**Folding charcoal grill: product brief**

**Who and why**
- For campers and picnickers who cook over charcoal and have little room in the car.
- An open grill without a lid, set up on the ground, and packed away flat when cold.

**Volume**
- 20,000 a year.

**Cooking**
- Cooking surface of at least 0.15 m², 320 to 400 mm above the ground.
- Gaps of at most 20 mm, so that small food stays on top.
- Holds 1.5 kg of charcoal, with the bottom of the fire 80 to 130 mm below the food.
- The user can trim the air supply by hand.

**Size and mass**
- Set up: at most 800 × 350 mm over everything.
- Folded: at most 70 mm thick. Loose parts may be packed beside it.
- At most 7 kg complete.

**Loads and stability**
- Carries 150 N of food and pans without permanent set.
- Stands on a 10° slope with that load on it.
- Can't fold up while in use.

**Handling**
- Set up and folded without tools or loose fasteners.
- Stays shut when folded, and is carried in one hand.
- Lifted with two hands when cold, with its charcoal still in it, to move or empty it.

**Environment**
- Rain, hot fat and salt; metal next to the fuel reaches about 600 °C.
- Safe for food. Nothing may burn off or melt.
- Ash and fat stay inside the grill.

**Interfaces**
- None with other products.

The designer's answer:

**A deep fire in a thin pack**

The fire must lie at least 80 mm below the food, yet the folded grill may be only 70 mm thick. A rigid tub therefore fails at once. A tub with folding sides and separate legs would fit, but it needs a hinge for every side and leg.

Two frames crossing like scissors do both jobs on one axis: above the crossing they form a V-shaped firebox, below it the legs. Each half is a long wall, two rails and a leg frame on the opposite side. The halves are alike, so one set of dies serves both.

I put the pivot 168 mm above the ground and lean each half 35°. The rims are then 360 mm high and 306 mm apart over their edges, and the feet touch the ground 129 mm either side of the middle. Closed, the long walls lie parallel, 17 mm apart.

**What holds the V open**

Each half takes 75 N of food at its rim, 143 mm out, and 75 N from the ground at its foot, 129 mm out on the other side. Both turn it the same way: 75 × (143 + 129) = 20 N·m. Fuel and the grill's own weight bring this to about 28 N·m.

Stops at the pivot are the obvious answer. At a radius of about 10 mm, each end would take 14 N·m / 10 mm = 1.4 kN on two sheet edges. An error of 0.1 mm on each of two edges would also shift the angle by 1.1°.

So the end walls are the ties. Each is hinged to one long wall and hooks onto a keeper on the other, 220 mm up the slope. The force there is 28 / 2 / 0.22 = 64 N; I design for 65 N. It pulls 2.3 mm off the keeper's bend, which is 4.45 mm wide (1.7 mm³): 65 × 2.3 / 1.7 = 88 MPa, against a yield of at least 205 MPa. The rails still have stops, but these only hold the empty frames, 1.2° past the working angle. A sloping lead-in on the upper keeper then draws the walls in by 4.6 mm. It catches 7.5 mm. At the worst tolerance the gap is 8.8 mm, and the user nudges the rims together first.

A turn button on each end overlaps a rail by about 7 mm and keeps the wall on its keepers. With the tray and grate in place, the end walls can't swing inward anyway.

**Sheet that survives the fire and the scales**

Zinc melts at 420 °C, paint burns, and aluminium has no strength left at 600 °C. Everything is stainless steel, bare except for the blackened catches. Most sheet parts are 430, which expands less than 304 and so warps less. Wire, the grate's flat bar, rivets, handle posts and handle straps are 304, which heads and bends well; the two springy parts, end handles and catches, are 301.

Long walls, leg frames and tray are 0.76 mm thick and the end walls 1.2 mm, all stiffened by folded edges. In 1.52 mm the two long walls alone would add 2 × 0.28 × 0.62 m² × 0.76 mm × 7.7 = 2 kg, and the grill would weigh 8.6 kg.

The rails are 1.52 mm, because they alone carry the bending past the pivot. A foot takes a quarter of 229 N: 57 N × 129 mm = 7.4 N·m. On a 16 mm web without its flange (64 mm³) that is about 115 MPa, well below the sheet's yield of at least 205 MPa.

**Fire, air and ash**

The tray wedges between the slopes, 87 mm above the pivot, which puts its floor 104 mm below the food. At 0.25 kg per litre, 1.5 kg of charcoal is 6 litres. That lies about 55 mm deep, slightly heaped over the tray's 48 mm ends.

Each long wall has 15 vents of 15 mm, 5,300 mm² in all, below the tray. The tray's slots stop 8 mm inside the line of the vents, so ash falls on closed sheet. The walls' feet are turned up into gutters. A shutter at each end covers two more ports of 125 mm² each.

**A grate that lies on the rims**

A ring of 5 mm wire rests on ledges in the rims. Eighteen 3 mm wires, 15.7 mm apart, leave gaps of 12.7 mm. Six cross rods of 8 × 5 mm flat bar carry them: a pair on each side of the middle, and one beside each end of the ring. If a 150 N pot stands in the middle, each rod of the pairs takes 37.5 N: 37.5 × 287 / 4 / 33.3 = 80 MPa. Right over one pair, each takes 75 N: 75 × 287 / 4 / 33.3 = 160 MPa, which softened bar (yield at least 205 MPa) bears when cold; over the fire it is to be tested. Round rods of 5 mm could reach 440 MPa there, and welding softens them locally. Halfway between a pair and the ring's end, the pot would load a lone end wire as much, so the rod beside it takes that load. Round rods of 7 mm would be as strong as the bar, but they would need cutting away over the ledges, and would touch each wire at little more than a point. The bar is no higher than the ring, and gives each wire a flat to be welded to. Between the pairs the wires span 190 mm. A pot in the middle that rests on ten of them bends each to at most 15 × 190 / 4 / 2.65 = 270 MPa, which cold-drawn wire stands until it gets hot.

**Handles that get out of the way**

A fixed loop with room for fingers can't lie in the 17 mm between the closed walls. The end handles therefore swivel under straps, and short tails stop them when the grill is lifted. A cranked bail hangs on each long wall for carrying the folded grill. A spring catch on each outer rail clicks into the inner rail as the frames close, and lets go when the rims are pulled apart.

**Making 20,000**

Most pieces are needed 40,000 times or more, so dies pay.
- Rails, end plates, lugs, keepers, latches, shutters, straps and catches come complete from progressive dies. This asks for one thickness, open bends or curls, and holes clear of them.
- Long walls and end walls are formed in panel dies; the long wall's foot is turned up on the brake.
- Leg frames and trays are blanked in one stroke and bent on the brake.
- Special rivets and handle posts are cold headed; handles and the grate's border are bent on a wire bender.
- Cross rods are cropped from flat bar. The grate is resistance welded, then polished.

Bought, all in stainless: wave washers (DIN 137), M4 × 8 pan screws (ISO 7045), all-metal lock nuts (DIN 980) and 3 mm rivets. Nylon-insert nuts would melt.

**Order of assembly**

1. Rivet the catches to the outer rails, and join outer and inner rails into two crosses.
2. Hook the leg frames round the rails' ends, screw them on and spot weld each leg.
3. Fit bails, posts and backing strips to the long walls; rivet walls and keepers to the rails.
4. Build the end walls on the bench with handles, shutters, lugs and pins, then rivet their lugs in.
5. Add the end plates with their latches, and tack weld them.
6. Check the folding, then lay in tray and grate.

**Check against the brief**

- Cooking surface: met. The field of wires is 607 × 270 mm, 0.16 m², at 360 mm.
- Gaps: met, 12.7 mm.
- Charcoal: met, slightly heaped; tray floor 104 mm below the food.
- Trimming the air: missed. The shutters govern 500 of 5,800 mm², about 9%; the side vents stay open. The bare steel tabs get hot, so they need a glove once the fire burns. Slides over the side vents must replace the shutters, with coiled-wire grips that a bare hand can hold. Guides that stay free when the walls warp have to be worked out, and the grips' heat is to be tested.
- Size set up: met, 727 × 306 mm with the handles out.
- Folded thickness: met, 61 mm over the bails. Grate and tray travel loose beside it.
- Mass: met as drawn, 6.6 kg. The slides and troughs I ask for add about 0.2 kg; at 6.8 kg little is left, so the first grill with them must be weighed.
- 150 N: met cold in the middle of the grate, by hand sums at the rails, keepers, rods and wires. By the same sums the cold rods also bear it right over one pair and near the ring's ends; over the fire, rods and wires are to be tested. A heavy pot at one end nearly doubles the load on that end's rails, keeper and rods; this is to be tested.
- 10° slope: met. With the food's centre 50 mm above the grate, the whole has its centre of mass about 350 mm up, and tips at atan(129 / 350) = 20°. On 10° the food's centre may lie (129 − 350 × tan 10°) × 229 / 150 = 103 mm downhill of the middle; the wires end at 135 mm, so no pan wider than 64 mm gets there unless it overhangs them.
- Can't fold in use: met, by the end walls and their latches.
- No tools or loose fasteners: met.
- Stays shut, one-hand carry: catches and bails provide it; the hold is to be tested.
- Two-handed lift: to be tested. Each handle takes 40 N. Without the grate, an end wall of 0.76 mm might come near yield where its edge flange and hinge end. That would leave nothing for a jerk, so the end walls are 1.2 mm thick, which cuts the bending stress to (0.76 / 1.2)² = 40%; at 1.52 mm they would rub on the long walls. At 1.2 mm they fold 0.3 mm clear of them, with the shutter's rivet set flush; whether they still do so after a fire is to be tested.
- Heat and food: met by material, as stainless steel melts at about 1,400 °C and 430 resists scaling to about 800 °C, against 600 °C at the fuel; warping of the tray, and slackening of the sprung handles and washers with heat, are to be tested.
- Rain and salt: to be tested. 430 resists salt less well than 304, above all where the fire has discoloured it. If it rusts there, the long walls, end walls and tray must become 304, and their warping be tested anew.
- Ash and fat: missed at the ends, elsewhere to be tested. Near the ends, beyond the gutters, a narrow slit remains between the walls' feet. A small trough must hang under each slit from the pivot itself, free to swing, since one fixed to either half would hit the other's leg frame in folding; its room there has to be worked out.

All handles are for the cold grill only.

The slides and troughs I ask for above aren't in the model below yet; I'll release it only with both.

design.py (build123d, millimetres) builds the pieces and their assembly, and ends with product, the parts list, where each made piece names the folder of its shop programs.

FILE: design.py
"""Folding X-frame charcoal grill in stainless sheet: two like halves that cross on one pivot axis.

A half is drawn upright: x along the pivot axis, y the offset toward its long wall, z the station up its rails.
An end wall is drawn level with the floor: x the inset from the grill's end, z the height above the pivot.
"""
from math import cos, radians, sin, tan

from build123d import *


LENGTH, WIDTH, HEIGHT = 630, 306, 360  # the length is over the rails
PIVOT_HEIGHT = 168
LEAN = 35  # of each half from the vertical
THIN, THICK = 0.76, 1.52  # sheet gauges, each bent to an inside radius of its thickness
SIN, COS = sin(radians(LEAN)), cos(radians(LEAN))
END, TOP = LENGTH / 2, HEIGHT - PIVOT_HEIGHT

# Rails and pivot
RAIL, RAIL_TOP = 22, TOP - 3.5
BOSS = 19  # the web widens round the pivot
WEB, WEB_TIP = RAIL / 2 - 2 * THICK, -3  # offsets of the web's edges; its free edge tapers toward the rim
FLANGE_INSET, FLANGE_START, FLANGE_END = 19.5, 11, 228
STOP_STATION = 8  # the outer rail's flanges end here, and butt on the inner rail's ears
OVERTRAVEL = 1.2  # degrees that the ears let the frames open past the working angle, which the end walls set
CHANNEL_START, CHANNEL_INSET = -32, 13  # third side of the inner rail
WASHER_GAP = 0.7  # for a DIN 137 M6 wave washer
INNER_INSET = THICK + WASHER_GAP
PIVOT_D, PIVOT_HOLE, PIVOT_TAIL, PIVOT_SINK = 6, 6.2, 4, 5.8
PIVOT_HEAD_D, PIVOT_HEAD_H, PIVOT_EDGE = 10, 2, 1

# Long wall; the rear one has the vents and the handle of the front one
WALL_OUT = RAIL / 2 - THICK
WALL_IN = WALL_OUT - THIN
ROOT_ANGLE = LEAN + OVERTRAVEL  # each wall ends on this plane through the pivot axis, so the ears meet before the walls do
WALL_INSET, WALL_FOOT = 5.5, -WALL_IN / tan(radians(ROOT_ANGLE))
GUTTER_LIP, GUTTER_INSET, GUTTER_RELIEF = 10.5, 38, 1.2  # each foot is turned up, and the two lips close at their tips
RIM_LIP, RIM_OVERHANG = 11, 3
HEM = 4  # turned up inside the rim's lip
LEDGE_DROP, LEDGE_Y = 8, 147.5  # seat of the grate
VENTS, VENT_D, VENT_PITCH, VENT_STATION = 15, 15, 35, 75
RIVET_D, RIVET_HOLE = 3, 3.2
RIVET_INSETS, RIVET_STATIONS, THIRD_RIVET = (15, 24), (45, 211), 193  # the third is at the top of the inner rail

# Leg frame
UPRIGHT, FOOT_WIDTH = 22, 28
LIP, LIP_GAP = 10, 2  # along the top, clear of the other half's rails
WINDOW_TOP, WINDOW_BOTTOM, WINDOW_R = -27, -142, 14
ARCH_TOP, ARCH_R, FOOT_R = -171, 18, 8
SCREW_INSET, SCREW_STATION, SCREW_HOLE = 11, -19, 4.5  # clearance for M4
TOE, TOE_R, TOE_PLAY = 7, 0.85, 0.3  # each foot is hemmed round the end of a rail's flange
TOE_OFFSET = TOE_R - RAIL / 2
TOE_STATION = (TOE_OFFSET * SIN + TOE_R + THIN - PIVOT_HEIGHT) / COS

# End wall, with its hinge and its keepers
PIN_D, PIN_BORE, CURL = 3, 3.3, 290
PIN_FLAT, PIN_END = (4.8, 1.6), 4  # section and length of its ends, which are pressed flat against the lugs
LUG_WIDTH, LUG_INSET, LUG_PLAY = 14, 29, 0.3
LUG_SPAN, PIN_STATION = RIVET_STATIONS[1] - RIVET_STATIONS[0], sum(RIVET_STATIONS) / 2
PIN_LENGTH = LUG_SPAN + LUG_WIDTH + 2 * PIN_END
HINGE_INSET, HINGE_OFFSET, HINGE_NOTCH = 7.3, WALL_IN - THICK - PIN_BORE / 2, 4.5
HINGE = Pos(HINGE_INSET, 0, 0) * Rot(-LEAN, 0, 0) * Pos(0, HINGE_OFFSET, PIN_STATION)
FLAP_INSET, FLAP_RIM = HINGE_INSET + PIN_BORE / 2, 139  # the end wall's outer face; half the length of its rim
FLAP_GAUGE = 1.2  # folded in, it must lie between the hinge's bore and the long wall, which are THICK apart
FLAP_GAPS, FLAP_FOOT = (2.4, 2.5), -9.5  # from its hinged and its free edge to the long walls
STIFFENER, STIFFENER_FROM, STIFFENER_TO = 3, 62, 186  # a flange on the free edge, behind the rail
STIFFENER_GAP, STIFFENER_RELIEF = 1, 1.5  # from the flange to the long wall; past each end of its bend
HOOK_INSET, HOOK_TIP, THROAT_WIDTH = 4.5, 21, 2
HOOK_THROAT, HOOK_BACK, HOOK_NOSE, HOOK_PEAK = 6, 11, 13.5, 15  # heights above the long wall; the lead-in runs from nose to throat
HOOK_SLOTS = ((6.5, 4, 16.5), (3.5, HOOK_THROAT, 16.5))  # width, from and to these heights; the upper slot pulls, the lower one guides
RIVET_NOTCH = (8, 4.5)  # in the free edge, over each keeper's rivets

# End plate, air shutter and latch
PLATE_INSET, PLATE_TOP, PLATE_FOOT, PLATE_GAP = 1.6, 99, 22, 2
STANDOFF = FLAP_INSET - PLATE_INSET
AIR_OPENINGS = [[(9, 74), (9, 64), (-2, 66), (-2, 74)], [(-5, 74), (-5, 66), (-21, 72)]]
STUD_Z, STUD_HEAD_D, STUD_HEAD_H, STUD_EDGE = 84, 8, 1.5, 1.2
STUD_D, STUD_HOLE, STUD_TAIL, STUD_TAIL_HOLE, STUD_SET_D, STUD_SET_H = 4, 4.2, 3, 3.1, 5, 0.6
STUD_SINK = 4.5  # the shutter's rivet is set flush in the end wall
STUD_NECK = THICK + 0.85  # a DIN 137 M4 wave washer presses lightly in the gap
PORT_ANGLES, PORT_SPAN, PORT_FROM, PORT_TO = (158, 234), 32, 11, 24  # air ports in the end wall, in degrees from upright
BLADE_SPAN, BLADE_R, SHUTTER_HUB, SHUTTER_SWING = 42, 26, 18, 38
THUMB_R, THUMB_WIDTH, THUMB_HEIGHT, THUMB_ANGLE = 15.5, 5, 6, 262  # the tab, with the shutter open
THUMB_SLOT, THUMB_SPAN = 3.2, 6  # the arc slot's width, and the degrees that it runs on past the tab's middle
LATCH_AT, LATCH_ANGLE, LATCH_SWING = (-40, 88), 260, 70
LATCH_REACH, LATCH_WIDTH, LATCH_LIP = 21.5, 14, 7

HANDLE_D, HANDLE_R, HANDLE_Z = 4, 8, 175
HANDLE_REACH, HANDLE_HALF, HANDLE_RISE = 54, 45, 10
HANDLE_PRELOAD = 2  # degrees that each arm is sprung open; it presses on its strap's edge, and so stays where it is put
TAIL_Y, TAIL_LENGTH = 21, 13  # stop tails, which bear on the end wall when the grill is lifted
GRIP = Vector(-HANDLE_REACH, HANDLE_HALF, 0).rotate(Axis.Y, HANDLE_RISE)
HANDLE_SIDE = [(0, TAIL_Y, TAIL_LENGTH), (0, TAIL_Y, 0), (0, HANDLE_HALF, 0), tuple(GRIP)]
HANDLE_PATH = HANDLE_SIDE + [(x, -y, z) for x, y, z in reversed(HANDLE_SIDE)]
STRAP_Y, STRAP_WIDTH, STRAP_TIP, STRAP_DOWN = 34.5, 10, 5, 22
STRAP_UP, STRAP_SLOPE, STRAP_PLAY = 15, 50, 0.2

# Carry handle, about its swing axis, as it hangs
BAIL_D, BAIL_R, BAIL_HALF, BAIL_END = 5, 5, 71, 87
BAIL_ELBOW, BAIL_GRIP = (13, -5), (-3, -24)
BAIL_SIDE = [(BAIL_END, 0, 0), (BAIL_HALF, 0, 0), (BAIL_HALF, *BAIL_ELBOW), (BAIL_HALF, *BAIL_GRIP)]
BAIL_PATH = BAIL_SIDE + [(-x, y, z) for x, y, z in reversed(BAIL_SIDE)]
POST_X, POST_STATION, POST_D, POST_H, POST_EDGE = 81.5, 186, 10, 11, 2
POST_EYE, POST_EYE_H = 5.5, 5.5
POST_THREAD, POST_PITCH, POST_NECK, POST_TAIL, POST_HOLE = 5, 0.8, 4.5, 8.5, 5.5  # M5
BACKING, BACKING_RISE = (186, 28), 4  # inside the wall, under both nuts and where the bail's elbows bear

# Transport catch
SPRING, SPRING_R = 0.46, 1.9  # gauge and bend radius of the spring strip
CATCH_WIDTH, CATCH_ROOT, CATCH_TIP, CATCH_LIP = 14, -26, -88, 5
CATCH_PIN_STATION, CATCH_PIN_D, CATCH_SINK, CATCH_HEAD_D, CATCH_HEAD_H = -43, 3, 4.8, 5, 1
TOOTH_STATION, TOOTH_WIDTH, TOOTH_DEPTH, TOOTH_RAMP, TOOTH_SLOT = -77, 7, 4.2, (3.1, 2.2), (7.5, 4)

# Charcoal tray
TRAY_LENGTH, TRAY_Z, TRAY_SIDE, TRAY_END = 605, 87, 20, 48
TRAY_SLOTS, TRAY_PITCH, TRAY_SLOT, TRAY_ROWS = 34, 15, (32, 5), 44  # over the gutters, and inside the lines of vents
TRAY_GRIP_WIDTH, TRAY_GRIP_REACH = 80, 22  # a hemmed flange, turned inward from the top of each end

# Grate
BORDER_D, BORDER_R, BORDER_X, BORDER_Y = 5, 8, 301, 143.5
BORDER_Z = HEIGHT - LEDGE_DROP + BORDER_D / 2
WIRES, WIRE_D, WIRE_PITCH = 18, 3, 15.7
WIRE_LENGTH, ROD_LENGTH = 2 * BORDER_X + BORDER_D, 2 * BORDER_Y - BORDER_D
ROD_WIDTH, ROD_XS = 8, (-285, -107, -95, 95, 107, 285)  # flat bar, as high as the border
SET_DOWN = 0.04  # each wire sinks about 0.04 into the rod at its weld


def on_half(y, z):
    """A point given level with the floor, as (offset, station) on the rear half."""
    return y * COS - z * SIN, y * SIN + z * COS


def at_height(offset, z):
    """The point of a half with this offset that lies z above the pivot."""
    return offset, (z + offset * SIN) / COS


def slope_y(offset, z):
    """Half the width of the V at height z, between faces with this offset."""
    return (offset + z * SIN) / COS


def folded(points, thickness, radius=None):
    """Section of a bent sheet, from the corners of its middle line."""
    with BuildSketch() as section:
        with BuildLine():
            FilletPolyline(points, radius=radius or 1.5 * thickness)
        trace(line_width=thickness)
    return section.sketch


def curled(radius, angle, leg, thickness):
    """Section of one bend about the origin. It starts on +y, turns toward -x, and has a flat leg along +x."""
    middle = radius + thickness / 2
    with BuildSketch() as section:
        with BuildLine():
            Line((leg, middle), (0, middle))
            CenterArc((0, 0), middle, 90, angle)
        trace(line_width=thickness)
    return section.sketch


def bent_wire(path, diameter, radius, close=False):
    with BuildPart() as part:
        with BuildLine() as line:
            FilletPolyline(path, radius=radius, close=close)
        with BuildSketch(line.wire() ^ 0):
            Circle(diameter / 2)
        sweep(path=line.wire())
    return part.part


def straight_wire(diameter, length):
    with BuildPart() as part:
        Cylinder(diameter / 2, length)
    return part.part


def turned(profile, edge=0):
    """A round piece about z from its (radius, z) profile, with the top edge rounded."""
    with BuildPart() as part:
        with BuildSketch(Plane.XZ):
            Polygon(profile, align=None)
        revolve(axis=Axis.Z)
        if edge:
            fillet(part.edges().sort_by(Axis.Z)[-1], edge)
    return part.part


def rail(inner):
    """About the pivot: the long wall's flange on +y above it, the leg frame's on -y below it."""
    way, inset, back, start = (-1, INNER_INSET, WEB - THICK, FLANGE_START) if inner else (1, 0, WEB, STOP_STATION)
    toe, heel = at_height(-WEB, -PIVOT_HEIGHT), at_height(back, -PIVOT_HEIGHT)
    top = [at_height(WEB, RAIL_TOP), at_height(WEB_TIP, RAIL_TOP)]
    flanges = [(WEB, start, FLANGE_END, FLANGE_INSET), (-WEB, TOE_STATION + TOE_PLAY, -start, FLANGE_INSET)]
    stations = [*RIVET_STATIONS, THIRD_RIVET] if inner else RIVET_STATIONS
    if inner:
        outline = [*top, (-WEB, start), toe, heel, (back, CHANNEL_START + 2), (WEB, CHANNEL_START + 6)]
        flanges += [(back, heel[1] + 3, CHANNEL_START, CHANNEL_INSET)]
    else:
        outline = [*top, (-BOSS / 2, 0), (-WEB, 0), toe, heel, (BOSS / 2, 0), (WEB, 0)]
    with BuildPart() as part:
        with BuildSketch(Plane.YZ):
            Polygon(outline, align=None)
            if inner:  # ears, square to the outer rail at the stop
                Rectangle(RAIL, 2 * STOP_STATION, rotation=2 * LEAN + OVERTRAVEL)
            Circle(BOSS / 2)
            with Locations((0, TOOTH_STATION + SPRING_R / 2)):
                RectangleRounded(*TOOTH_SLOT, 0.8, mode=Mode.SUBTRACT)
        extrude(amount=way * THICK)
        for offset, low, high, reach in flanges:
            with BuildSketch(Plane((way * 2 * THICK, offset, (low + high) / 2), x_dir=(way, 0, 0), z_dir=(0, 0, way * offset))):
                add(curled(THICK, 90, reach - inset - 2 * THICK, THICK))
            extrude(amount=(high - low) / 2, both=True)
        with BuildSketch(Plane.XZ):
            with Locations([(way * (RIVET_INSETS[0] - inset), s) for s in stations]):
                Circle(RIVET_HOLE / 2)
            with Locations((way * (SCREW_INSET - inset), SCREW_STATION)):
                Circle(SCREW_HOLE / 2)
        extrude(amount=RAIL, both=True, mode=Mode.SUBTRACT)
        if inner:
            with Locations(Plane.YZ):
                Hole(PIVOT_HOLE / 2)
        else:
            with Locations(Plane.ZY):
                CounterSinkHole(PIVOT_TAIL / 2, PIVOT_SINK / 2, THICK, counter_sink_angle=90)
            with Locations(Plane.YZ.offset(THICK)), Locations((0, CATCH_PIN_STATION)):
                CounterSinkHole(CATCH_PIN_D / 2, CATCH_SINK / 2, THICK, counter_sink_angle=90)
    return part.part


def make_outer_rail():
    return rail(inner=False)


def make_inner_rail():
    return rail(inner=True)


def make_pivot_rivet():
    """Its tail is set flush in the outer rail's face (z = 0); the inner rail turns on its shoulder."""
    tail, shoulder, head, neck = PIVOT_TAIL / 2, PIVOT_D / 2, PIVOT_HEAD_D / 2, INNER_INSET + THICK
    return turned([(0, 0), (PIVOT_SINK / 2, 0), (tail, PIVOT_SINK / 2 - tail), (tail, THICK), (shoulder, THICK), (shoulder, neck),
                   (head, neck), (head, neck + PIVOT_HEAD_H), (0, neck + PIVOT_HEAD_H)], PIVOT_EDGE)


def make_long_wall():
    half = THIN / 2
    middle, riser, lip = WALL_IN + half, LEDGE_Y + half, WIDTH / 2 - half
    ledge, rim = TOP - LEDGE_DROP - half, TOP - half
    hem = Vector(WIDTH / 2 - 2 * THIN, TOP - RIM_LIP + 2 * THIN)
    rim_line = [on_half(riser, ledge), on_half(riser, rim), on_half(lip, rim), on_half(lip, hem.Y)]
    gutter = (2 * THIN - (WALL_IN - THIN) * cos(radians(ROOT_ANGLE))) / sin(radians(ROOT_ANGLE))  # the station at which the foot turns up
    with BuildPart() as part:
        with BuildSketch(Plane.YZ):
            add(folded([(middle, WALL_FOOT), at_height(middle, ledge), *rim_line], THIN))
            with Locations(Rot(0, 0, LEAN) * Pos(hem)):
                add(curled(THIN, 180, HEM, THIN), rotation=90)
        extrude(amount=END + RIM_OVERHANG, both=True)
        with Locations(Rot(LEAN, 0, 0)), Locations((-END, 0, 0), (END, 0, 0)):  # only the rim runs on past the rails
            Box(2 * WALL_INSET, 2 * BORDER_Y, 2 * TOP, mode=Mode.SUBTRACT)
        with BuildSketch(Plane.XZ):
            with Locations((0, gutter)):
                Rectangle(2 * (END - GUTTER_INSET + GUTTER_RELIEF), RAIL, align=(Align.CENTER, Align.MAX))
            with Locations((0, VENT_STATION)), GridLocations(VENT_PITCH, 0, VENTS, 1):
                Circle(VENT_D / 2)
            with Locations([(k * (END - i), s) for k in (-1, 1) for i in RIVET_INSETS for s in RIVET_STATIONS],
                           (END - RIVET_INSETS[0], THIRD_RIVET)):
                Circle(RIVET_HOLE / 2)
            with Locations((-POST_X, POST_STATION), (POST_X, POST_STATION)):
                Circle(POST_HOLE / 2)
        extrude(amount=-RAIL / 2, mode=Mode.SUBTRACT)
        with BuildSketch(Plane.YZ), Locations((WALL_IN - THIN, gutter)):  # the lip stiffens the foot, and keeps ash and fat in
            add(curled(THIN, 180 - ROOT_ANGLE, GUTTER_LIP, THIN), rotation=90 + ROOT_ANGLE)
        extrude(amount=END - GUTTER_INSET, both=True)
    return part.part


def make_leg_frame():
    """Hooks under the rails at its feet, is spot welded to them there, and screwed to them at the top. Its lip stiffens the upper bar."""
    middle = (RAIL + THIN) / 2
    foot, knee = TOE_STATION, Vector(-middle, -middle * SIN / COS - LIP_GAP)
    with BuildPart() as part:
        with BuildSketch(Plane.YZ):
            add(folded([(-middle, foot), knee, knee + Vector(0, LIP).rotate(Axis.Z, 2 * LEAN)], THIN))
        extrude(amount=END, both=True)
        fillet(part.edges().filter_by(GeomType.LINE).group_by(SortBy.LENGTH)[0].group_by(Axis.Z)[-1], 3)
        with BuildSketch(Plane.XZ):
            with Locations((0, (WINDOW_TOP + WINDOW_BOTTOM) / 2)):
                RectangleRounded(LENGTH - 2 * UPRIGHT, WINDOW_TOP - WINDOW_BOTTOM, WINDOW_R)
            with Locations((0, foot)):
                RectangleRounded(LENGTH - 2 * FOOT_WIDTH, 2 * (ARCH_TOP - foot), ARCH_R)
            with Locations((SCREW_INSET - END, SCREW_STATION), (END - SCREW_INSET, SCREW_STATION)):
                Circle(SCREW_HOLE / 2)
        extrude(amount=RAIL, mode=Mode.SUBTRACT)
        fillet(part.edges().filter_by(Axis.Y).group_by(Axis.Z)[0].sort_by(Axis.X)[1:3], FOOT_R)
        for way, inset in ((-1, 0), (1, INNER_INSET)):
            with BuildSketch(Plane.YZ.offset(way * (END - FLANGE_INSET))), Locations((TOE_OFFSET, foot)):
                add(curled(TOE_R, 180, TOE, THIN).mirror(Plane.XZ), rotation=90)
            extrude(amount=way * (FLANGE_INSET - inset - 2 * THICK - TOE_PLAY))
    return part.part


def sector(radius, angle, span):
    """A slice of a disc, centred on this angle."""
    with BuildSketch() as slice_:
        with BuildLine():
            arc = CenterArc((0, 0), radius, angle - span / 2, span)
            Polyline(arc @ 1, (0, 0), arc @ 0)
        make_face()
    return slice_.sketch


def facing_out(inset):
    """The plane of the shutter's rivet: x upright, z out of the grill's end."""
    return Plane((inset, 0, STUD_Z), x_dir=(0, 0, 1), z_dir=(-1, 0, 0))

def make_end_wall():
    """Hinged along its +y slope; slots in its -y slope take the keepers' hooks."""
    heights, bend = (FLAP_FOOT, TOP - 2 * FLAP_GAUGE), STIFFENER_GAP + 2 * FLAP_GAUGE  # the stiffener's bend starts this far from the long wall
    hinged, free = [[(way * slope_y(WALL_IN - gap, z), z) for z in heights] for way, gap in zip((1, -1), FLAP_GAPS)]
    with BuildPart() as part:
        with BuildSketch(Plane.YZ.offset(FLAP_INSET)):
            Polygon(hinged + free[::-1], align=None)
            fillet(vertices().sort_by(Axis.X)[:2], 1)
            with Locations(Rot(0, 0, LEAN) * Pos(-WALL_IN, (STIFFENER_FROM + STIFFENER_TO) / 2)):
                RectangleRounded(2 * bend, STIFFENER_TO - STIFFENER_FROM + 2 * STIFFENER_RELIEF, 1, mode=Mode.SUBTRACT)
            with Locations(Rot(0, 0, -LEAN) * Pos(HINGE_OFFSET, PIN_STATION)):
                RectangleRounded(2 * HINGE_NOTCH, PIN_LENGTH + 2, 1, mode=Mode.SUBTRACT)
            for station, (width, low, high) in zip(RIVET_STATIONS, HOOK_SLOTS):
                with Locations(Rot(0, 0, -LEAN) * Pos(HINGE_OFFSET, station)):  # folds flat over the lug
                    RectangleRounded(2 * (LUG_INSET - HINGE_INSET + 1), LUG_WIDTH + 2 * LUG_PLAY, 1, mode=Mode.SUBTRACT)
                with Locations(Rot(0, 0, LEAN) * Pos(-WALL_IN, station)):
                    RectangleRounded(2 * RIVET_NOTCH[1], RIVET_NOTCH[0], 1.5, mode=Mode.SUBTRACT)
                    with Locations(((low + high) / 2, LUG_WIDTH / 2 + 1.5 * THICK)):
                        RectangleRounded(high - low, width, 0.4, mode=Mode.SUBTRACT)
        extrude(amount=FLAP_GAUGE)
        with BuildSketch(Plane((FLAP_INSET - FLAP_GAUGE, 0, heights[1]), x_dir=(-1, 0, 0), z_dir=(0, 1, 0))):  # rim
            add(curled(FLAP_GAUGE, 90, FLAP_INSET - FLAP_GAUGE + RIM_OVERHANG, FLAP_GAUGE))
        extrude(amount=FLAP_RIM, both=True)
        fillet(part.edges().filter_by(Axis.Z).group_by(Axis.X)[0], 2)
        with BuildSketch(HINGE):  # knuckle
            add(curled(PIN_BORE / 2, CURL, HINGE_NOTCH, FLAP_GAUGE), rotation=-90)
        extrude(amount=(LUG_SPAN - LUG_WIDTH) / 2 - LUG_PLAY, both=True)
        with BuildSketch(Rot(LEAN, 0, 0) * Pos(FLAP_INSET - FLAP_GAUGE, bend - WALL_IN, STIFFENER_FROM)):
            add(curled(FLAP_GAUGE, 90, STIFFENER, FLAP_GAUGE), rotation=180)
        extrude(amount=STIFFENER_TO - STIFFENER_FROM)
        with BuildSketch(facing_out(FLAP_INSET)):
            add([sector(PORT_TO, angle, PORT_SPAN) for angle in PORT_ANGLES])
            Circle(PORT_FROM, mode=Mode.SUBTRACT)
            fillet(vertices(), 1)
        extrude(amount=-FLAP_GAUGE, mode=Mode.SUBTRACT)
        with Locations(Plane.YZ.offset(FLAP_INSET + FLAP_GAUGE)), Locations((0, STUD_Z)):
            CounterSinkHole(STUD_TAIL_HOLE / 2, STUD_SINK / 2, FLAP_GAUGE, counter_sink_angle=90)
    return part.part


def make_hinge_pin():
    with BuildPart() as part:
        Cylinder(PIN_D / 2, PIN_LENGTH - 2 * PIN_END)
        for way in (-1, 1):
            with BuildSketch(Plane.XY.offset(way * PIN_LENGTH / 2)):
                SlotOverall(*PIN_FLAT, rotation=90)
            extrude(amount=-way * PIN_END)
    return part.part


def make_hinge_lug():
    """About the hinge axis."""
    with BuildPart() as part:
        with BuildSketch():
            add(curled(PIN_BORE / 2, CURL, LUG_INSET - HINGE_INSET, THICK))
        extrude(amount=LUG_WIDTH / 2, both=True)
        with BuildSketch(Plane.XZ), Locations([(i - HINGE_INSET, 0) for i in RIVET_INSETS]):
            Circle(RIVET_HOLE / 2)
        extrude(amount=-RAIL, mode=Mode.SUBTRACT)
    return part.part


def make_keeper():
    """Lies on the long wall (y = 0), x being the inset. The end wall's slot runs down the lead-in into the throat, and stops at the shoulder."""
    edge, root, ramp = LUG_WIDTH / 2, 2 * THICK, FLAP_INSET + THROAT_WIDTH
    hook = [(HOOK_INSET, root), (FLAP_INSET, root), (FLAP_INSET, HOOK_THROAT), (ramp, HOOK_THROAT),
            (HOOK_TIP, HOOK_NOSE), (HOOK_TIP, HOOK_PEAK), (ramp, HOOK_BACK), (HOOK_INSET, HOOK_BACK)]
    with BuildPart() as part:
        with BuildSketch(Plane.XZ):
            with Locations((HOOK_INSET, 0)):
                Rectangle(LUG_INSET - HOOK_INSET, LUG_WIDTH, align=(Align.MIN, Align.CENTER))
            fillet(vertices().group_by(Axis.X)[-1], 2)
            with Locations([(inset, 0) for inset in RIVET_INSETS]):
                Circle(RIVET_HOLE / 2, mode=Mode.SUBTRACT)
        extrude(amount=-THICK)
        with BuildSketch(Plane.YZ.offset(HOOK_INSET)), Locations((root, edge)):
            add(curled(THICK, 90, 1, THICK))
        extrude(amount=FLAP_INSET - HOOK_INSET)
        with BuildSketch(Plane.XY.offset(edge + THICK)):
            Polygon(hook, align=None)
            fillet([vertices().sort_by_distance(corner)[0] for corner in hook[-3:]], 0.8)
        extrude(amount=THICK)
    return part.part

def make_end_plate():
    """Stands on the end wall, piloted by the shutter's rivet. It covers the shutter, carries the latch, and passes between the rails' webs."""
    x, top, foot = PLATE_INSET + THIN / 2, PLATE_TOP - THIN / 2, PLATE_FOOT + THIN / 2
    low, high = PLATE_FOOT + 2 * THIN, PLATE_TOP - 2 * THIN
    narrow, wide = slope_y(-WEB - PLATE_GAP, PLATE_FOOT), slope_y(-WEB - PLATE_GAP, high)
    side = [(narrow, PLATE_FOOT), (narrow, low), (wide, high), (wide, PLATE_TOP)]
    with BuildPart() as part:
        with BuildSketch(Plane.XZ):
            add(folded([(FLAP_INSET, foot), (x, foot), (x, top), (FLAP_INSET, top)], THIN))
        extrude(amount=wide, both=True)
        with BuildSketch(Plane.YZ):
            Polygon(side + [(-y, z) for y, z in reversed(side)], align=None)
        extrude(amount=RAIL, both=True, mode=Mode.INTERSECT)
        with BuildSketch(Plane.YZ.offset(PLATE_INSET)):
            for corners in AIR_OPENINGS:
                Polygon(corners, align=None)
            fillet(vertices(), 1)
            with Locations(LATCH_AT):
                Circle(STUD_TAIL_HOLE / 2)
        extrude(amount=THIN, mode=Mode.SUBTRACT)
        with BuildSketch(facing_out(PLATE_INSET)):
            Circle(STUD_HEAD_D / 2 + 0.1)
            with BuildLine(mode=Mode.PRIVATE) as track:
                CenterArc((0, 0), THUMB_R, THUMB_ANGLE - THUMB_SPAN, SHUTTER_SWING + 2 * THUMB_SPAN)
            SlotArc(track.edge(), THUMB_SLOT)
        extrude(amount=-THIN, mode=Mode.SUBTRACT)
    return part.part


def thumb_tab(reach, width, height):
    """Bent up from a flat piece on z = 0, with its outer face at x = reach."""
    with BuildPart() as part:
        with BuildSketch(Plane((reach - 2 * THICK, 0, 2 * THICK), x_dir=(0, 0, 1), z_dir=(0, 1, 0))):
            add(curled(THICK, 90, height - 2 * THICK, THICK))
        extrude(amount=width / 2, both=True)
        fillet(part.edges().filter_by(Axis.X).group_by(Axis.Z)[-1], 1.5)
    return part.part


def make_air_shutter():
    """Lies on the end wall (z = 0), open; each blade stands beside its port."""
    reach = THUMB_R + THICK / 2
    with BuildPart() as part:
        with BuildSketch():
            Circle(SHUTTER_HUB / 2)
            add([sector(BLADE_R, angle - SHUTTER_SWING, BLADE_SPAN) for angle in PORT_ANGLES])
            Rectangle(reach - 2 * THICK, THUMB_WIDTH, rotation=THUMB_ANGLE, align=(Align.MIN, Align.CENTER))
            fillet(vertices().filter_by(lambda corner: not SHUTTER_HUB / 2 + 1 < Vector(corner).length < reach), 1)
            Circle(STUD_HOLE / 2, mode=Mode.SUBTRACT)
        extrude(amount=THICK)
        add(thumb_tab(reach, THUMB_WIDTH, STANDOFF + THUMB_HEIGHT), rotation=(0, 0, THUMB_ANGLE))
    return part.part


def make_latch():
    """A turn button on the end plate (z = 0); its tip, along +x, lies outside the inner rail."""
    with BuildPart() as part:
        with BuildSketch():
            Circle(LATCH_WIDTH / 2)
            Rectangle(LATCH_REACH - 2 * THICK, LATCH_WIDTH, align=(Align.MIN, Align.CENTER))
            Circle(STUD_HOLE / 2, mode=Mode.SUBTRACT)
        extrude(amount=THICK)
        add(thumb_tab(LATCH_REACH, LATCH_WIDTH, LATCH_LIP))
    return part.part


def shoulder_rivet(set_end, top):
    """Its shoulder stands on a sheet (z = 0); set_end is the profile of its tail's end, as set."""
    tail, shoulder, head = STUD_TAIL / 2, STUD_D / 2, STUD_HEAD_D / 2
    return turned([*set_end, (tail, 0), (shoulder, 0), (shoulder, STUD_NECK),
                   (head, STUD_NECK), (head, top), (0, top)], STUD_EDGE)


def make_latch_rivet():
    burr, low = STUD_SET_D / 2, -THIN - STUD_SET_H
    return shoulder_rivet([(0, low), (burr, low), (burr, -THIN), (STUD_TAIL / 2, -THIN)], STUD_NECK + STUD_HEAD_H)


def make_shutter_rivet():
    """Its long head reaches through the end plate; its tail is flush, as the end wall folds close to the long wall."""
    tail, sink = STUD_TAIL / 2, STUD_SINK / 2
    return shoulder_rivet([(0, -FLAP_GAUGE), (sink, -FLAP_GAUGE), (tail, sink - tail - FLAP_GAUGE)], STANDOFF + STUD_HEAD_H)


def make_end_handle():
    return bent_wire(HANDLE_PATH, HANDLE_D, HANDLE_R)


def make_handle_strap():
    """A saddle on the end wall (z = 0), over the handle's wire along y."""
    half, slope = THICK / 2, radians(STRAP_SLOPE)
    crown = HANDLE_D / 2 + STRAP_PLAY + half
    apex = HANDLE_D / 2 + crown / cos(slope)
    root = (apex - half) / tan(slope)
    line = [(-STRAP_DOWN, half), (-root, half), (0, apex), (root, half), (STRAP_UP, half)]
    side = [(-STRAP_DOWN, STRAP_TIP / 2), (-root - 2, STRAP_WIDTH / 2), (STRAP_UP, STRAP_WIDTH / 2)]
    with BuildPart() as part:
        with BuildSketch(Plane.XZ):
            add(folded(line, THICK, [1.5 * THICK, crown, 1.5 * THICK]))
        extrude(amount=STRAP_WIDTH / 2, both=True)
        with BuildSketch():
            Polygon(side + [(x, -y) for x, y in reversed(side)], align=None)
        extrude(amount=apex, both=True, mode=Mode.INTERSECT)
        fillet(part.edges().filter_by(Axis.Z), 1.5)
    return part.part


def make_carry_handle():
    return bent_wire(BAIL_PATH, BAIL_D, BAIL_R)


def make_handle_post():
    """Stands on the long wall (z = 0); its threaded tail takes a nut inside."""
    thread, neck, body = POST_THREAD / 2, POST_NECK / 2, POST_D / 2
    with BuildPart() as part:
        add(turned([(0, -POST_TAIL), (thread, -POST_TAIL), (thread, -POST_PITCH), (neck, -POST_PITCH), (neck, 0),
                    (body, 0), (body, POST_H), (0, POST_H)], POST_EDGE))
        with Locations(Plane.YZ.shift_origin((0, 0, POST_EYE_H))):
            Hole(POST_EYE / 2)
    return part.part


def make_backing_strip():
    with BuildPart() as part:
        with BuildSketch():
            with Locations((0, BACKING_RISE)):
                RectangleRounded(*BACKING, 4)
            with Locations((-POST_X, 0), (POST_X, 0)):
                Circle(POST_HOLE / 2, mode=Mode.SUBTRACT)
        extrude(amount=THICK)
    return part.part


def make_transport_catch():
    """Lies on the outer rail (x = 0). A detent: its tooth slopes both ways, so it rides into the inner rail's slot and out again."""
    root = TOOTH_STATION + SPRING / 2 + SPRING_R
    with BuildPart() as part:
        with BuildSketch(Plane.YZ):
            with Locations((0, CATCH_TIP)):
                Rectangle(CATCH_WIDTH, CATCH_ROOT - CATCH_TIP, align=(Align.CENTER, Align.MIN))
            fillet(vertices().group_by(Axis.Y)[-1], 2)
            with Locations((0, root + 1)):  # the tooth is cut from this window
                RectangleRounded(TOOTH_WIDTH + 2, 2 * TOOTH_DEPTH, 0.4, align=(Align.CENTER, Align.MAX), mode=Mode.SUBTRACT)
                Rectangle(TOOTH_WIDTH, 1, align=(Align.CENTER, Align.MAX))
            with Locations((0, CATCH_PIN_STATION)):
                Circle(CATCH_PIN_D / 2, mode=Mode.SUBTRACT)
        extrude(amount=-SPRING)
        with BuildSketch(Plane((-SPRING - SPRING_R, 0, CATCH_TIP), x_dir=(-1, 0, 0), z_dir=(0, -1, 0))):  # lip to lift it by
            add(curled(SPRING_R, 90, CATCH_LIP - SPRING - SPRING_R, SPRING))
        extrude(amount=CATCH_WIDTH / 2, both=True)
        fillet(part.edges().filter_by(Axis.Z).group_by(Axis.X)[0], 1.5)
        with BuildSketch(Plane((SPRING_R, 0, root), x_dir=(1, 0, 0), z_dir=(0, 1, 0))):  # tooth
            add(curled(SPRING_R, 90, TOOTH_DEPTH - SPRING_R, SPRING))
        extrude(amount=TOOTH_WIDTH / 2, both=True)
        chamfer(part.edges().filter_by(Axis.Z).group_by(Axis.X)[-1], *TOOTH_RAMP, reference=part.faces().sort_by(Axis.X)[-1])
    return part.part


def make_catch_rivet():
    """Its countersunk head (z = 0) is flush inside the outer rail; its tail is set on the leaf."""
    shank, head, grip = CATCH_PIN_D / 2, CATCH_HEAD_D / 2, THICK + SPRING
    return turned([(0, 0), (CATCH_SINK / 2, 0), (shank, CATCH_SINK / 2 - shank), (shank, grip), (head, grip),
                   (head, grip + CATCH_HEAD_H), (0, grip + CATCH_HEAD_H)], 0.8)


def make_charcoal_tray():
    """About the middle of its underside. Its sides lie on the long walls; its tall ends keep the coals in, and keep it from rolling in the V."""
    half, end = THIN / 2, TRAY_LENGTH / 2 - 2 * THIN
    corner = slope_y(WALL_IN - half, TRAY_Z + half)
    side = [(corner, half), (corner + TRAY_SIDE * SIN, half + TRAY_SIDE * COS)]
    edge = [(corner - 2 * THIN, 2 * THIN), (slope_y(WALL_IN, TRAY_Z + TRAY_END), TRAY_END)]
    with BuildPart() as part:
        with BuildSketch(Plane.YZ):
            add(folded([(-y, z) for y, z in reversed(side)] + side, THIN))
        extrude(amount=end)
        with BuildSketch(Plane((end, 0, 2 * THIN), x_dir=(-1, 0, 0), z_dir=(0, -1, 0))):
            add(curled(THIN, 90, 1, THIN))
        extrude(amount=edge[0][0], both=True)
        with BuildSketch(Plane.YZ.offset(end + THIN)):
            Polygon(edge + [(-y, z) for y, z in reversed(edge)], align=None)
            fillet(vertices().group_by(Axis.Y)[-1], 3)
        extrude(amount=THIN)
        with BuildSketch(Plane((end, 0, TRAY_END), x_dir=(-1, 0, 0), z_dir=(0, 1, 0))):  # grip
            add(curled(THIN, 90, TRAY_GRIP_REACH, THIN))
            with Locations((TRAY_GRIP_REACH, 3 * THIN)):
                add(curled(THIN, 180, HEM, THIN).mirror(Plane.YZ))
        extrude(amount=TRAY_GRIP_WIDTH / 2, both=True)
        mirror(about=Plane.YZ)
        with BuildSketch(), GridLocations(TRAY_PITCH, TRAY_ROWS, TRAY_SLOTS, 2):
            SlotOverall(*TRAY_SLOT, rotation=90)
        extrude(amount=THIN, mode=Mode.SUBTRACT)
    return part.part


def make_grate_border():
    # Its ends are butt welded; it is drawn as one ring
    corners = [(BORDER_X, -BORDER_Y), (BORDER_X, BORDER_Y), (-BORDER_X, BORDER_Y), (-BORDER_X, -BORDER_Y)]
    return bent_wire(corners, BORDER_D, BORDER_R, close=True)


def make_cross_rod():
    """Flat bar; its top is drawn lower by the wires' set-down, so that they lie on it."""
    with BuildPart() as part:
        Box(ROD_WIDTH, ROD_LENGTH, BORDER_D - SET_DOWN)
    return part.part


def make_grate_wire():
    return straight_wire(WIRE_D, WIRE_LENGTH)


def solid_rivet(diameter, grip):
    """Bought; DIN 660, as set, with round heads on z = 0 and z = -grip."""
    head, rise = 0.875 * diameter, 0.6 * diameter
    with BuildPart() as part:
        with BuildSketch(Plane.XZ):
            with BuildLine():
                Polyline((head, 0), (diameter / 2, 0), (diameter / 2, -grip), (head, -grip))
                TangentArc((0, rise), (head, 0), tangent=(1, 0))
                TangentArc((0, -grip - rise), (head, -grip), tangent=(1, 0))
                Line((0, rise), (0, -grip - rise))
            make_face()
        revolve(axis=Axis.Z)
    return part.part


def wave_washer(bore, outside):
    # Bought; DIN 137. Its waves press across the gap; it is drawn flat
    return turned([(bore / 2, 0), (outside / 2, 0), (outside / 2, 0.5), (bore / 2, 0.5)])


def pan_screw():
    """Bought; ISO 7045 M4 x 8."""
    with BuildPart() as part:
        add(turned([(0, -8), (2, -8), (2, 0), (4, 0), (4, 3.1), (0, 3.1)], 1.7))
        with Locations((0, 0, 3.1)), PolarLocations(0, 2, angular_range=180):
            Box(4.4, 1, 4, mode=Mode.SUBTRACT)
    return part.part


def lock_nut(thread, flats, height):
    """Bought; DIN 980 all-metal lock nut."""
    with BuildPart() as part:
        with BuildSketch():
            RegularPolygon(flats / 2, 6, major_radius=False)
            Circle(thread / 2, mode=Mode.SUBTRACT)
        extrude(amount=height)
    return part.part


if __name__ == "__main__":
    turns = [Rot(0, 0, 0), Rot(0, 0, 180)]
    halves = [turn * Pos(0, 0, PIVOT_HEIGHT) * Rot(-LEAN, 0, 0) for turn in turns]  # rear, front
    ends = [turn * Pos(-END, 0, PIVOT_HEIGHT) for turn in turns]  # left, right
    inward, outward, off_wall, off_leg = Rot(0, 90, 0), Rot(0, -90, 0), Rot(-90, 0, 0), Rot(90, 0, 0)
    bail_at = Pos(0, WALL_OUT + POST_EYE_H, POST_STATION) * Rot(LEAN, 0, 0)
    handle_at, shutter_at = Pos(FLAP_INSET - HANDLE_D / 2, 0, HANDLE_Z), facing_out(FLAP_INSET).location
    latch_at, washer_at = Pos(PLATE_INSET, *LATCH_AT) * outward, Pos(0, 0, THICK + 0.2)
    wires_at = Pos(0, 0, BORDER_Z + (BORDER_D + WIRE_D) / 2 - SET_DOWN)
    screws_at = [h * Pos(k * (END - SCREW_INSET), 0, SCREW_STATION) for h in halves for k in (-1, 1)]
    posts_at = [h * Pos(x, WALL_OUT, POST_STATION) for h in halves for x in (-POST_X, POST_X)]
    rail_grip, wall_grip = 2 * THICK + THIN, THICK + THIN

    def rivets_at(inset, offset):
        return [h * Pos(k * (END - inset), offset, s) * off_wall for h in halves for k in (-1, 1) for s in RIVET_STATIONS]

    outer_rail, inner_rail, pivot_rivet = make_outer_rail(), make_inner_rail(), make_pivot_rivet()
    long_wall, leg_frame, hinge_lug, keeper = make_long_wall(), make_leg_frame(), make_hinge_lug(), make_keeper()
    end_wall, hinge_pin, end_plate, latch = make_end_wall(), make_hinge_pin(), make_end_plate(), make_latch()
    end_handle, strap, carry_handle, post = make_end_handle(), make_handle_strap(), make_carry_handle(), make_handle_post()
    catch, catch_rivet, cross_rod, grate_wire = make_transport_catch(), make_catch_rivet(), make_cross_rod(), make_grate_wire()
    rail_rivet, wall_rivet, latch_rivet = solid_rivet(RIVET_D, rail_grip), solid_rivet(RIVET_D, wall_grip), make_latch_rivet()
    shutter, shutter_rivet, backing = make_air_shutter(), make_shutter_rivet(), make_backing_strip()
    screw, nut, post_nut = pan_screw(), lock_nut(4, 7, 4.2), lock_nut(5, 8, 5.1)
    pivot_washer, small_washer = wave_washer(6.4, 12), wave_washer(4.3, 9)

    assembly = Compound(children=[
        *[h * Pos(-END, 0, 0) * outer_rail for h in halves],  # Outer rail
        *[h * Pos(END - INNER_INSET, 0, 0) * inner_rail for h in halves],  # Inner rail
        *[h * Pos(-END, 0, 0) * inward * pivot_rivet for h in halves],  # Pivot rivet
        *[h * Pos(THICK + 0.1 - END, 0, 0) * inward * pivot_washer for h in halves],  # Pivot washer
        *[h * Pos(-END, 0, 0) * catch for h in halves],  # Transport catch
        *[h * Pos(THICK - END, 0, CATCH_PIN_STATION) * outward * catch_rivet for h in halves],  # Catch rivet
        *[h * long_wall for h in halves],  # Long wall
        *[h * leg_frame for h in halves],  # Leg frame
        *[at * Pos(0, -RAIL / 2 - THIN, 0) * off_leg * screw for at in screws_at],  # Leg screw
        *[at * Pos(0, -WALL_OUT, 0) * off_wall * nut for at in screws_at],  # Lock nut
        *[at * rail_rivet for at in rivets_at(RIVET_INSETS[0], RAIL / 2)],  # Rail rivet
        *[at * wall_rivet for at in rivets_at(RIVET_INSETS[1], WALL_OUT)],  # Wall rivet
        *[h * Pos(END - RIVET_INSETS[0], RAIL / 2, THIRD_RIVET) * off_wall * wall_rivet for h in halves],  # Wall rivet
        *[h * Pos(HINGE_INSET - END, HINGE_OFFSET, s) * hinge_lug for h in halves for s in RIVET_STATIONS],  # Hinge lug
        *[h * Pos(END, WALL_IN, s) * Rot(0, 0, 180) * keeper for h in halves for s in RIVET_STATIONS],  # Keeper
        *[at * off_wall * post for at in posts_at],  # Handle post
        *[h * Pos(0, WALL_IN, POST_STATION) * off_leg * backing for h in halves],  # Backing strip
        *[at * Pos(0, -wall_grip, 0) * off_leg * post_nut for at in posts_at],  # Post nut
        *[h * bail_at * carry_handle for h in halves],  # Carry handle
        *[e * end_wall for e in ends],  # End wall
        *[e * HINGE * hinge_pin for e in ends],  # Hinge pin
        *[e * end_plate for e in ends],  # End plate
        *[e * shutter_at * shutter for e in ends],  # Air shutter
        *[e * shutter_at * shutter_rivet for e in ends],  # Shutter rivet
        *[e * shutter_at * washer_at * small_washer for e in ends],  # Shutter washer
        *[e * latch_at * Rot(0, 0, LATCH_ANGLE) * latch for e in ends],  # Latch
        *[e * latch_at * latch_rivet for e in ends],  # Latch rivet
        *[e * latch_at * washer_at * small_washer for e in ends],  # Latch washer
        *[e * handle_at * end_handle for e in ends],  # End handle
        *[e * Pos(FLAP_INSET, y, HANDLE_Z) * outward * strap for e in ends for y in (-STRAP_Y, STRAP_Y)],  # Handle strap
        Pos(0, 0, PIVOT_HEIGHT + TRAY_Z) * make_charcoal_tray(),  # Charcoal tray-1
        Pos(0, 0, BORDER_Z) * make_grate_border(),  # Grate border-1
        *[Pos(x, 0, BORDER_Z - SET_DOWN / 2) * cross_rod for x in ROD_XS],  # Cross rod
        *[wires_at * at * inward * grate_wire for at in GridLocations(0, WIRE_PITCH, 1, WIRES)],  # Grate wire
    ])

    def copies(k, **counts):
        """Names of the copies on half k (1 or 2), from the number of each that one half has."""
        return [f"{name.replace('_', ' ')}-{(k - 1) * n + i + 1}" for name, n in counts.items() for i in range(n)]

    def hinge(name, on, place, axis, **more):
        return {"name": name, "type": "hinge", "on": on, "moves": name, "at": place.position, "axis": axis.located(place).direction, **more}

    def put(names, way, travel=30):
        return {"put": names, "from": way, "travel": travel}

    def group(name, first, *steps):
        return {"group": name, "steps": [{"put": [first]}, *steps]}

    grades = {"stainless steel 430": ["Outer rail", "Inner rail", "Long wall", "Leg frame", "End wall", "End plate", "Hinge lug", "Keeper",
                                      "Latch", "Air shutter", "Backing strip", "Charcoal tray"],
              "stainless steel 304": ["Pivot rivet", "Catch rivet", "Latch rivet", "Shutter rivet", "Handle post", "Handle strap",
                                      "Hinge pin", "Carry handle", "Grate border", "Cross rod", "Grate wire"],  # wire is cold drawn
              "stainless spring steel 301": ["Transport catch", "End handle"]}
    bought = {"Pivot washer": "DIN137 M6", "Latch washer": "DIN137 M4", "Shutter washer": "DIN137 M4", "Leg screw": "ISO7045 M4x8",
              "Lock nut": "DIN 980 all-metal lock nut M4", "Post nut": "DIN 980 all-metal lock nut M5",
              "Rail rivet": f"RIVET {RIVET_D}x{rail_grip:g}", "Wall rivet": f"RIVET {RIVET_D}x{wall_grip:g}"}
    pieces = {name: {"folder": name.lower().replace(" ", "_"), "material": grade, "finish": "stainless steel"}
              for grade, names in grades.items() for name in names}
    pieces |= {name: {"bought": part, "material": "stainless steel 304", "finish": "stainless steel"} for name, part in bought.items()}
    pieces["Lock nut"].update(threads=[{"male": False, "d": 4, "pitch": 0.7, "from": [0, 0, 0], "to": [0, 0, 4.2]}])
    pieces["Post nut"].update(threads=[{"male": False, "d": 5, "pitch": 0.8, "from": [0, 0, 0], "to": [0, 0, 5.1]}])
    pieces["Transport catch"].update(finish="blackened steel", flexible=True)  # blackened stainless
    pieces["End handle"].update(flexible=True)  # its arms are springs, drawn a little into the straps' edges
    for name in ("Pivot rivet", "Catch rivet", "Latch rivet", "Shutter rivet", "Hinge pin"):
        pieces[name].update(set=True)

    # The steps before the frames close
    lifted_out = {"grate": 180, "tray": 210}
    released = {"left latch": LATCH_SWING, "right latch": LATCH_SWING, "left handle": 90 + HANDLE_RISE, "right handle": 90 + HANDLE_RISE}
    walls_in = {"left wall": 90, "right wall": 90}
    shut = {"left shutter": SHUTTER_SWING, "right shutter": SHUTTER_SWING}

    wires, rods = copies(1, Grate_wire=WIRES), copies(1, Cross_rod=len(ROD_XS))
    bodies, limbs, followers, crosses, frames, fittings, sides, flaps = {}, [], [], [], [], [], [], []
    joins = [[name, "Grate border-1", "weld"] for name in rods + wires] + [[w, r, "weld"] for w in wires for r in rods]  # resistance welds
    # The frames open onto the rails' ears; the end walls run onto the keepers, draw the V back to the working angle, and tie it there
    joints = [hinge("front half", "rear half", halves[0] * Pos(INNER_INSET - END, 0, 0), -Axis.X, range=[-OVERTRAVEL, 2 * LEAN], lifted=True,
                    holds_by=["End wall-1", "Keeper-4"], after=lifted_out | released | walls_in) | {"name": "fold"}]
    stops = [{"joint": "fold", "at": at, "between": [f"Outer rail-{k}", f"Inner rail-{3 - k}"]} for at in (-OVERTRAVEL, 2 * LEAN) for k in (1, 2)]

    for k, side, end, h, e, x in zip((1, 2), ("rear", "front"), ("left", "right"), halves, ends, (1, -1)):
        half, wall, latch_joint, shutter_joint, handle_joint = f"{side} half", *[f"{end} {name}" for name in ("wall", "latch", "shutter", "handle")]
        crossing, hook = f"Inner rail-{3 - k}", copies(3 - k, Keeper=2)[1]  # of the other half, at this end
        rails, posts, straps = copies(k, Outer_rail=1, Inner_rail=1), copies(k, Handle_post=2), copies(k, Handle_strap=2)
        lugs, rail_rivets, wall_rivets = copies(k, Hinge_lug=2), copies(k, Rail_rivet=4), copies(k, Wall_rivet=4) + [f"Wall rivet-{8 + k}"]
        bodies |= {half: rails + posts + lugs + rail_rivets + wall_rivets
                   + copies(k, Pivot_rivet=1, Pivot_washer=1, Transport_catch=1, Catch_rivet=1, Long_wall=1, Backing_strip=1, Post_nut=2,
                            Leg_frame=1, Leg_screw=2, Lock_nut=2, Hinge_pin=1, Keeper=2),
                   wall: straps + copies(k, End_wall=1, End_plate=1, Latch_rivet=1, Latch_washer=1, Shutter_rivet=1, Shutter_washer=1),
                   f"{side} bail": [f"Carry handle-{k}"], latch_joint: [f"Latch-{k}"], shutter_joint: [f"Air shutter-{k}"],
                   handle_joint: [f"End handle-{k}"]}
        joins += [[f"Pivot rivet-{k}", f"Outer rail-{k}", "stake"],
                  *[[f"Leg frame-{k}", name, "weld"] for name in rails],  # two spot welds a leg: at the lower bar and above the toe
                  [f"Latch rivet-{k}", f"End plate-{k}", "stake"],
                  [f"Shutter rivet-{k}", f"End wall-{k}", "stake"],
                  [f"End plate-{k}", f"End wall-{k}", "weld"],  # TIG tacks
                  *[[f"Hinge pin-{k}", name, "stake"] for name in lugs],
                  *[[name, f"End wall-{k}", "weld"] for name in straps],  # a spot weld in each foot
                  *[[f"Catch rivet-{k}", name, "stake"] for name in copies(k, Transport_catch=1, Outer_rail=1)]]
        joints += [hinge(f"{side} bail", half, h * bail_at * Pos(POST_X, 0, 0), Axis.X, slack=True),
                   hinge(wall, half, e * HINGE, Axis.Z, range=[0, walls_in[wall]], holds_by=[f"Latch-{k}", crossing], after=lifted_out | released),
                   hinge(latch_joint, wall, e * latch_at, Axis.Z, holds_by=[f"Latch washer-{k}", f"Latch-{k}"]),
                   hinge(shutter_joint, wall, e * shutter_at, Axis.Z, range=[0, SHUTTER_SWING], holds_by=[f"Shutter washer-{k}", f"Air shutter-{k}"]),
                   hinge(handle_joint, wall, e * handle_at * Pos(0, STRAP_Y, 0), -Axis.Y, range=[0, released[handle_joint]],
                         holds_by=[f"End handle-{k}", straps[1]])]
        stops += [{"joint": wall, "at": 0, "between": [f"End wall-{k}", hook]},
                  {"joint": handle_joint, "at": 0, "between": [f"End handle-{k}", f"End wall-{k}"]}]
        leaf_root = CATCH_PIN_STATION - CATCH_HEAD_D
        root = h * Pos(-END - SPRING / 2, 0, leaf_root)
        limbs += [{"name": f"{end} catch", "of": f"Transport catch-{k}", "at": root.position, "axis": root.y_axis.direction, "range": [0, 5],
                   "box": [[-CATCH_WIDTH, -CATCH_WIDTH, CATCH_TIP - CATCH_LIP], [CATCH_WIDTH, CATCH_WIDTH, leaf_root]]}]
        followers += [{"joint": f"{end} catch", "between": [f"Transport catch-{k}", crossing], "toward": -1}]

        inside, outside, up = (x, 0, 0), (-x, 0, 0), (0, x * SIN, COS)
        wall_side, leg_side = (0, x * COS, -SIN), (0, -x * COS, SIN)
        crosses += [group(f"cross {k}", rails[0], put([f"Transport catch-{k}"], outside), put([f"Catch rivet-{k}"], inside),
                          put([f"Pivot washer-{k}"], inside), put([crossing], inside), put([f"Pivot rivet-{k}"], inside))]
        frames += [{"put": [f"Leg frame-{k}"], "path": [Vector(up) * -(TOE + 3), Vector(leg_side) * 60]}]
        fittings += [put(copies(k, Leg_screw=2), leg_side),
                     *[{"put": [name], "path": [Vector(wall_side) * 8, Vector(way) * 30, [0, 0, -PIVOT_HEIGHT]]}
                       for name, way in zip(copies(k, Lock_nut=2), (inside, outside))]]
        sides += [group(f"bail {k}", f"Carry handle-{k}", put(posts[:1], outside), put(posts[1:], inside)),
                  group(f"side {k}", f"Long wall-{k}", put([f"@bail {k}"], wall_side), put([f"Backing strip-{k}"], leg_side),
                        put(copies(k, Post_nut=2), leg_side)),
                  put([f"@side {k}"], up, 280), put(copies(k, Keeper=2), outside), put(rail_rivets[2:] + wall_rivets[2:], wall_side)]
        # The hinge is pinned on the bench, and then riveted in by its lugs
        flaps += [group(f"end {k}", f"End wall-{k}", put([f"End handle-{k}"], outside), put(straps, outside),
                        put([f"Air shutter-{k}"], outside), put([f"Shutter washer-{k}"], outside), put([f"Shutter rivet-{k}"], outside),
                        put(lugs, wall_side), put([f"Hinge pin-{k}"], up, 240)),
                  {"put": [f"@end {k}"], "path": [[x * 20, 0, 0], [0, 0, 220]]}, put(rail_rivets[:2] + wall_rivets[:2], wall_side),
                  group(f"plate {k}", f"End plate-{k}", put([f"Latch-{k}"], outside), put([f"Latch washer-{k}"], outside),
                        put([f"Latch rivet-{k}"], outside)),
                  put([f"@plate {k}"], outside)]

    above = (0, 0, 1)
    bodies |= {"tray": ["Charcoal tray-1"], "grate": ["Grate border-1", *rods, *wires]}
    # Each lies on both long walls, and is lifted off by hand
    joints += [{"name": name, "type": "slide", "on": "rear half", "moves": name, "at": [0, 0, HEIGHT], "axis": above,
                "range": [0, lifted_out[name]], "loose": True, "after": first} for name, first in (("grate", {}), ("tray", {"grate": lifted_out["grate"]}))]
    show = [(lifted_out | shut, 0.7), (released, 0.6), (walls_in, 0.8), ({"fold": 2 * LEAN}, 0.9), ({"fold": 0}, 0.9),
            (dict.fromkeys(walls_in, 0), 0.8), (dict.fromkeys(released, 0), 0.6), (dict.fromkeys(lifted_out | shut, 0), 0.7)]

    product = {
        "name": "Folding X-frame charcoal grill",
        "yearly": 20000,
        "pieces": pieces, "bodies": bodies, "joins": joins, "joints": joints, "stops": stops, "limbs": limbs, "followers": followers,
        "order": [*crosses, put(["@cross 1"], (-1, 0, 0)), put(["@cross 2"], (1, 0, 0)), *frames, *fittings, *sides, *flaps,
                  put(["Charcoal tray-1"], above, 130), group("grate", "Grate border-1", put(rods, above), put(wires, above)), put(["@grate"], above)],
        "show": [{"move": move, "seconds": seconds} for move, seconds in show],
        "carries": [{"on": wires, "newtons": 150}],
        "spec": {"size": [None, WIDTH, HEIGHT], "grams": 6600, "hot": {"Charcoal tray-1": 600},
                 "loads": [{"on": "Charcoal tray-1", "newtons": 20, "way": [0, 0, -1]},  # fuel
                           {"on": "End handle-1", "newtons": 40, "way": above},  # half the grill with its fuel
                           {"on": "Carry handle-1", "newtons": 55, "way": above}]},  # the folded grill; handles are for the cold grill only
    }
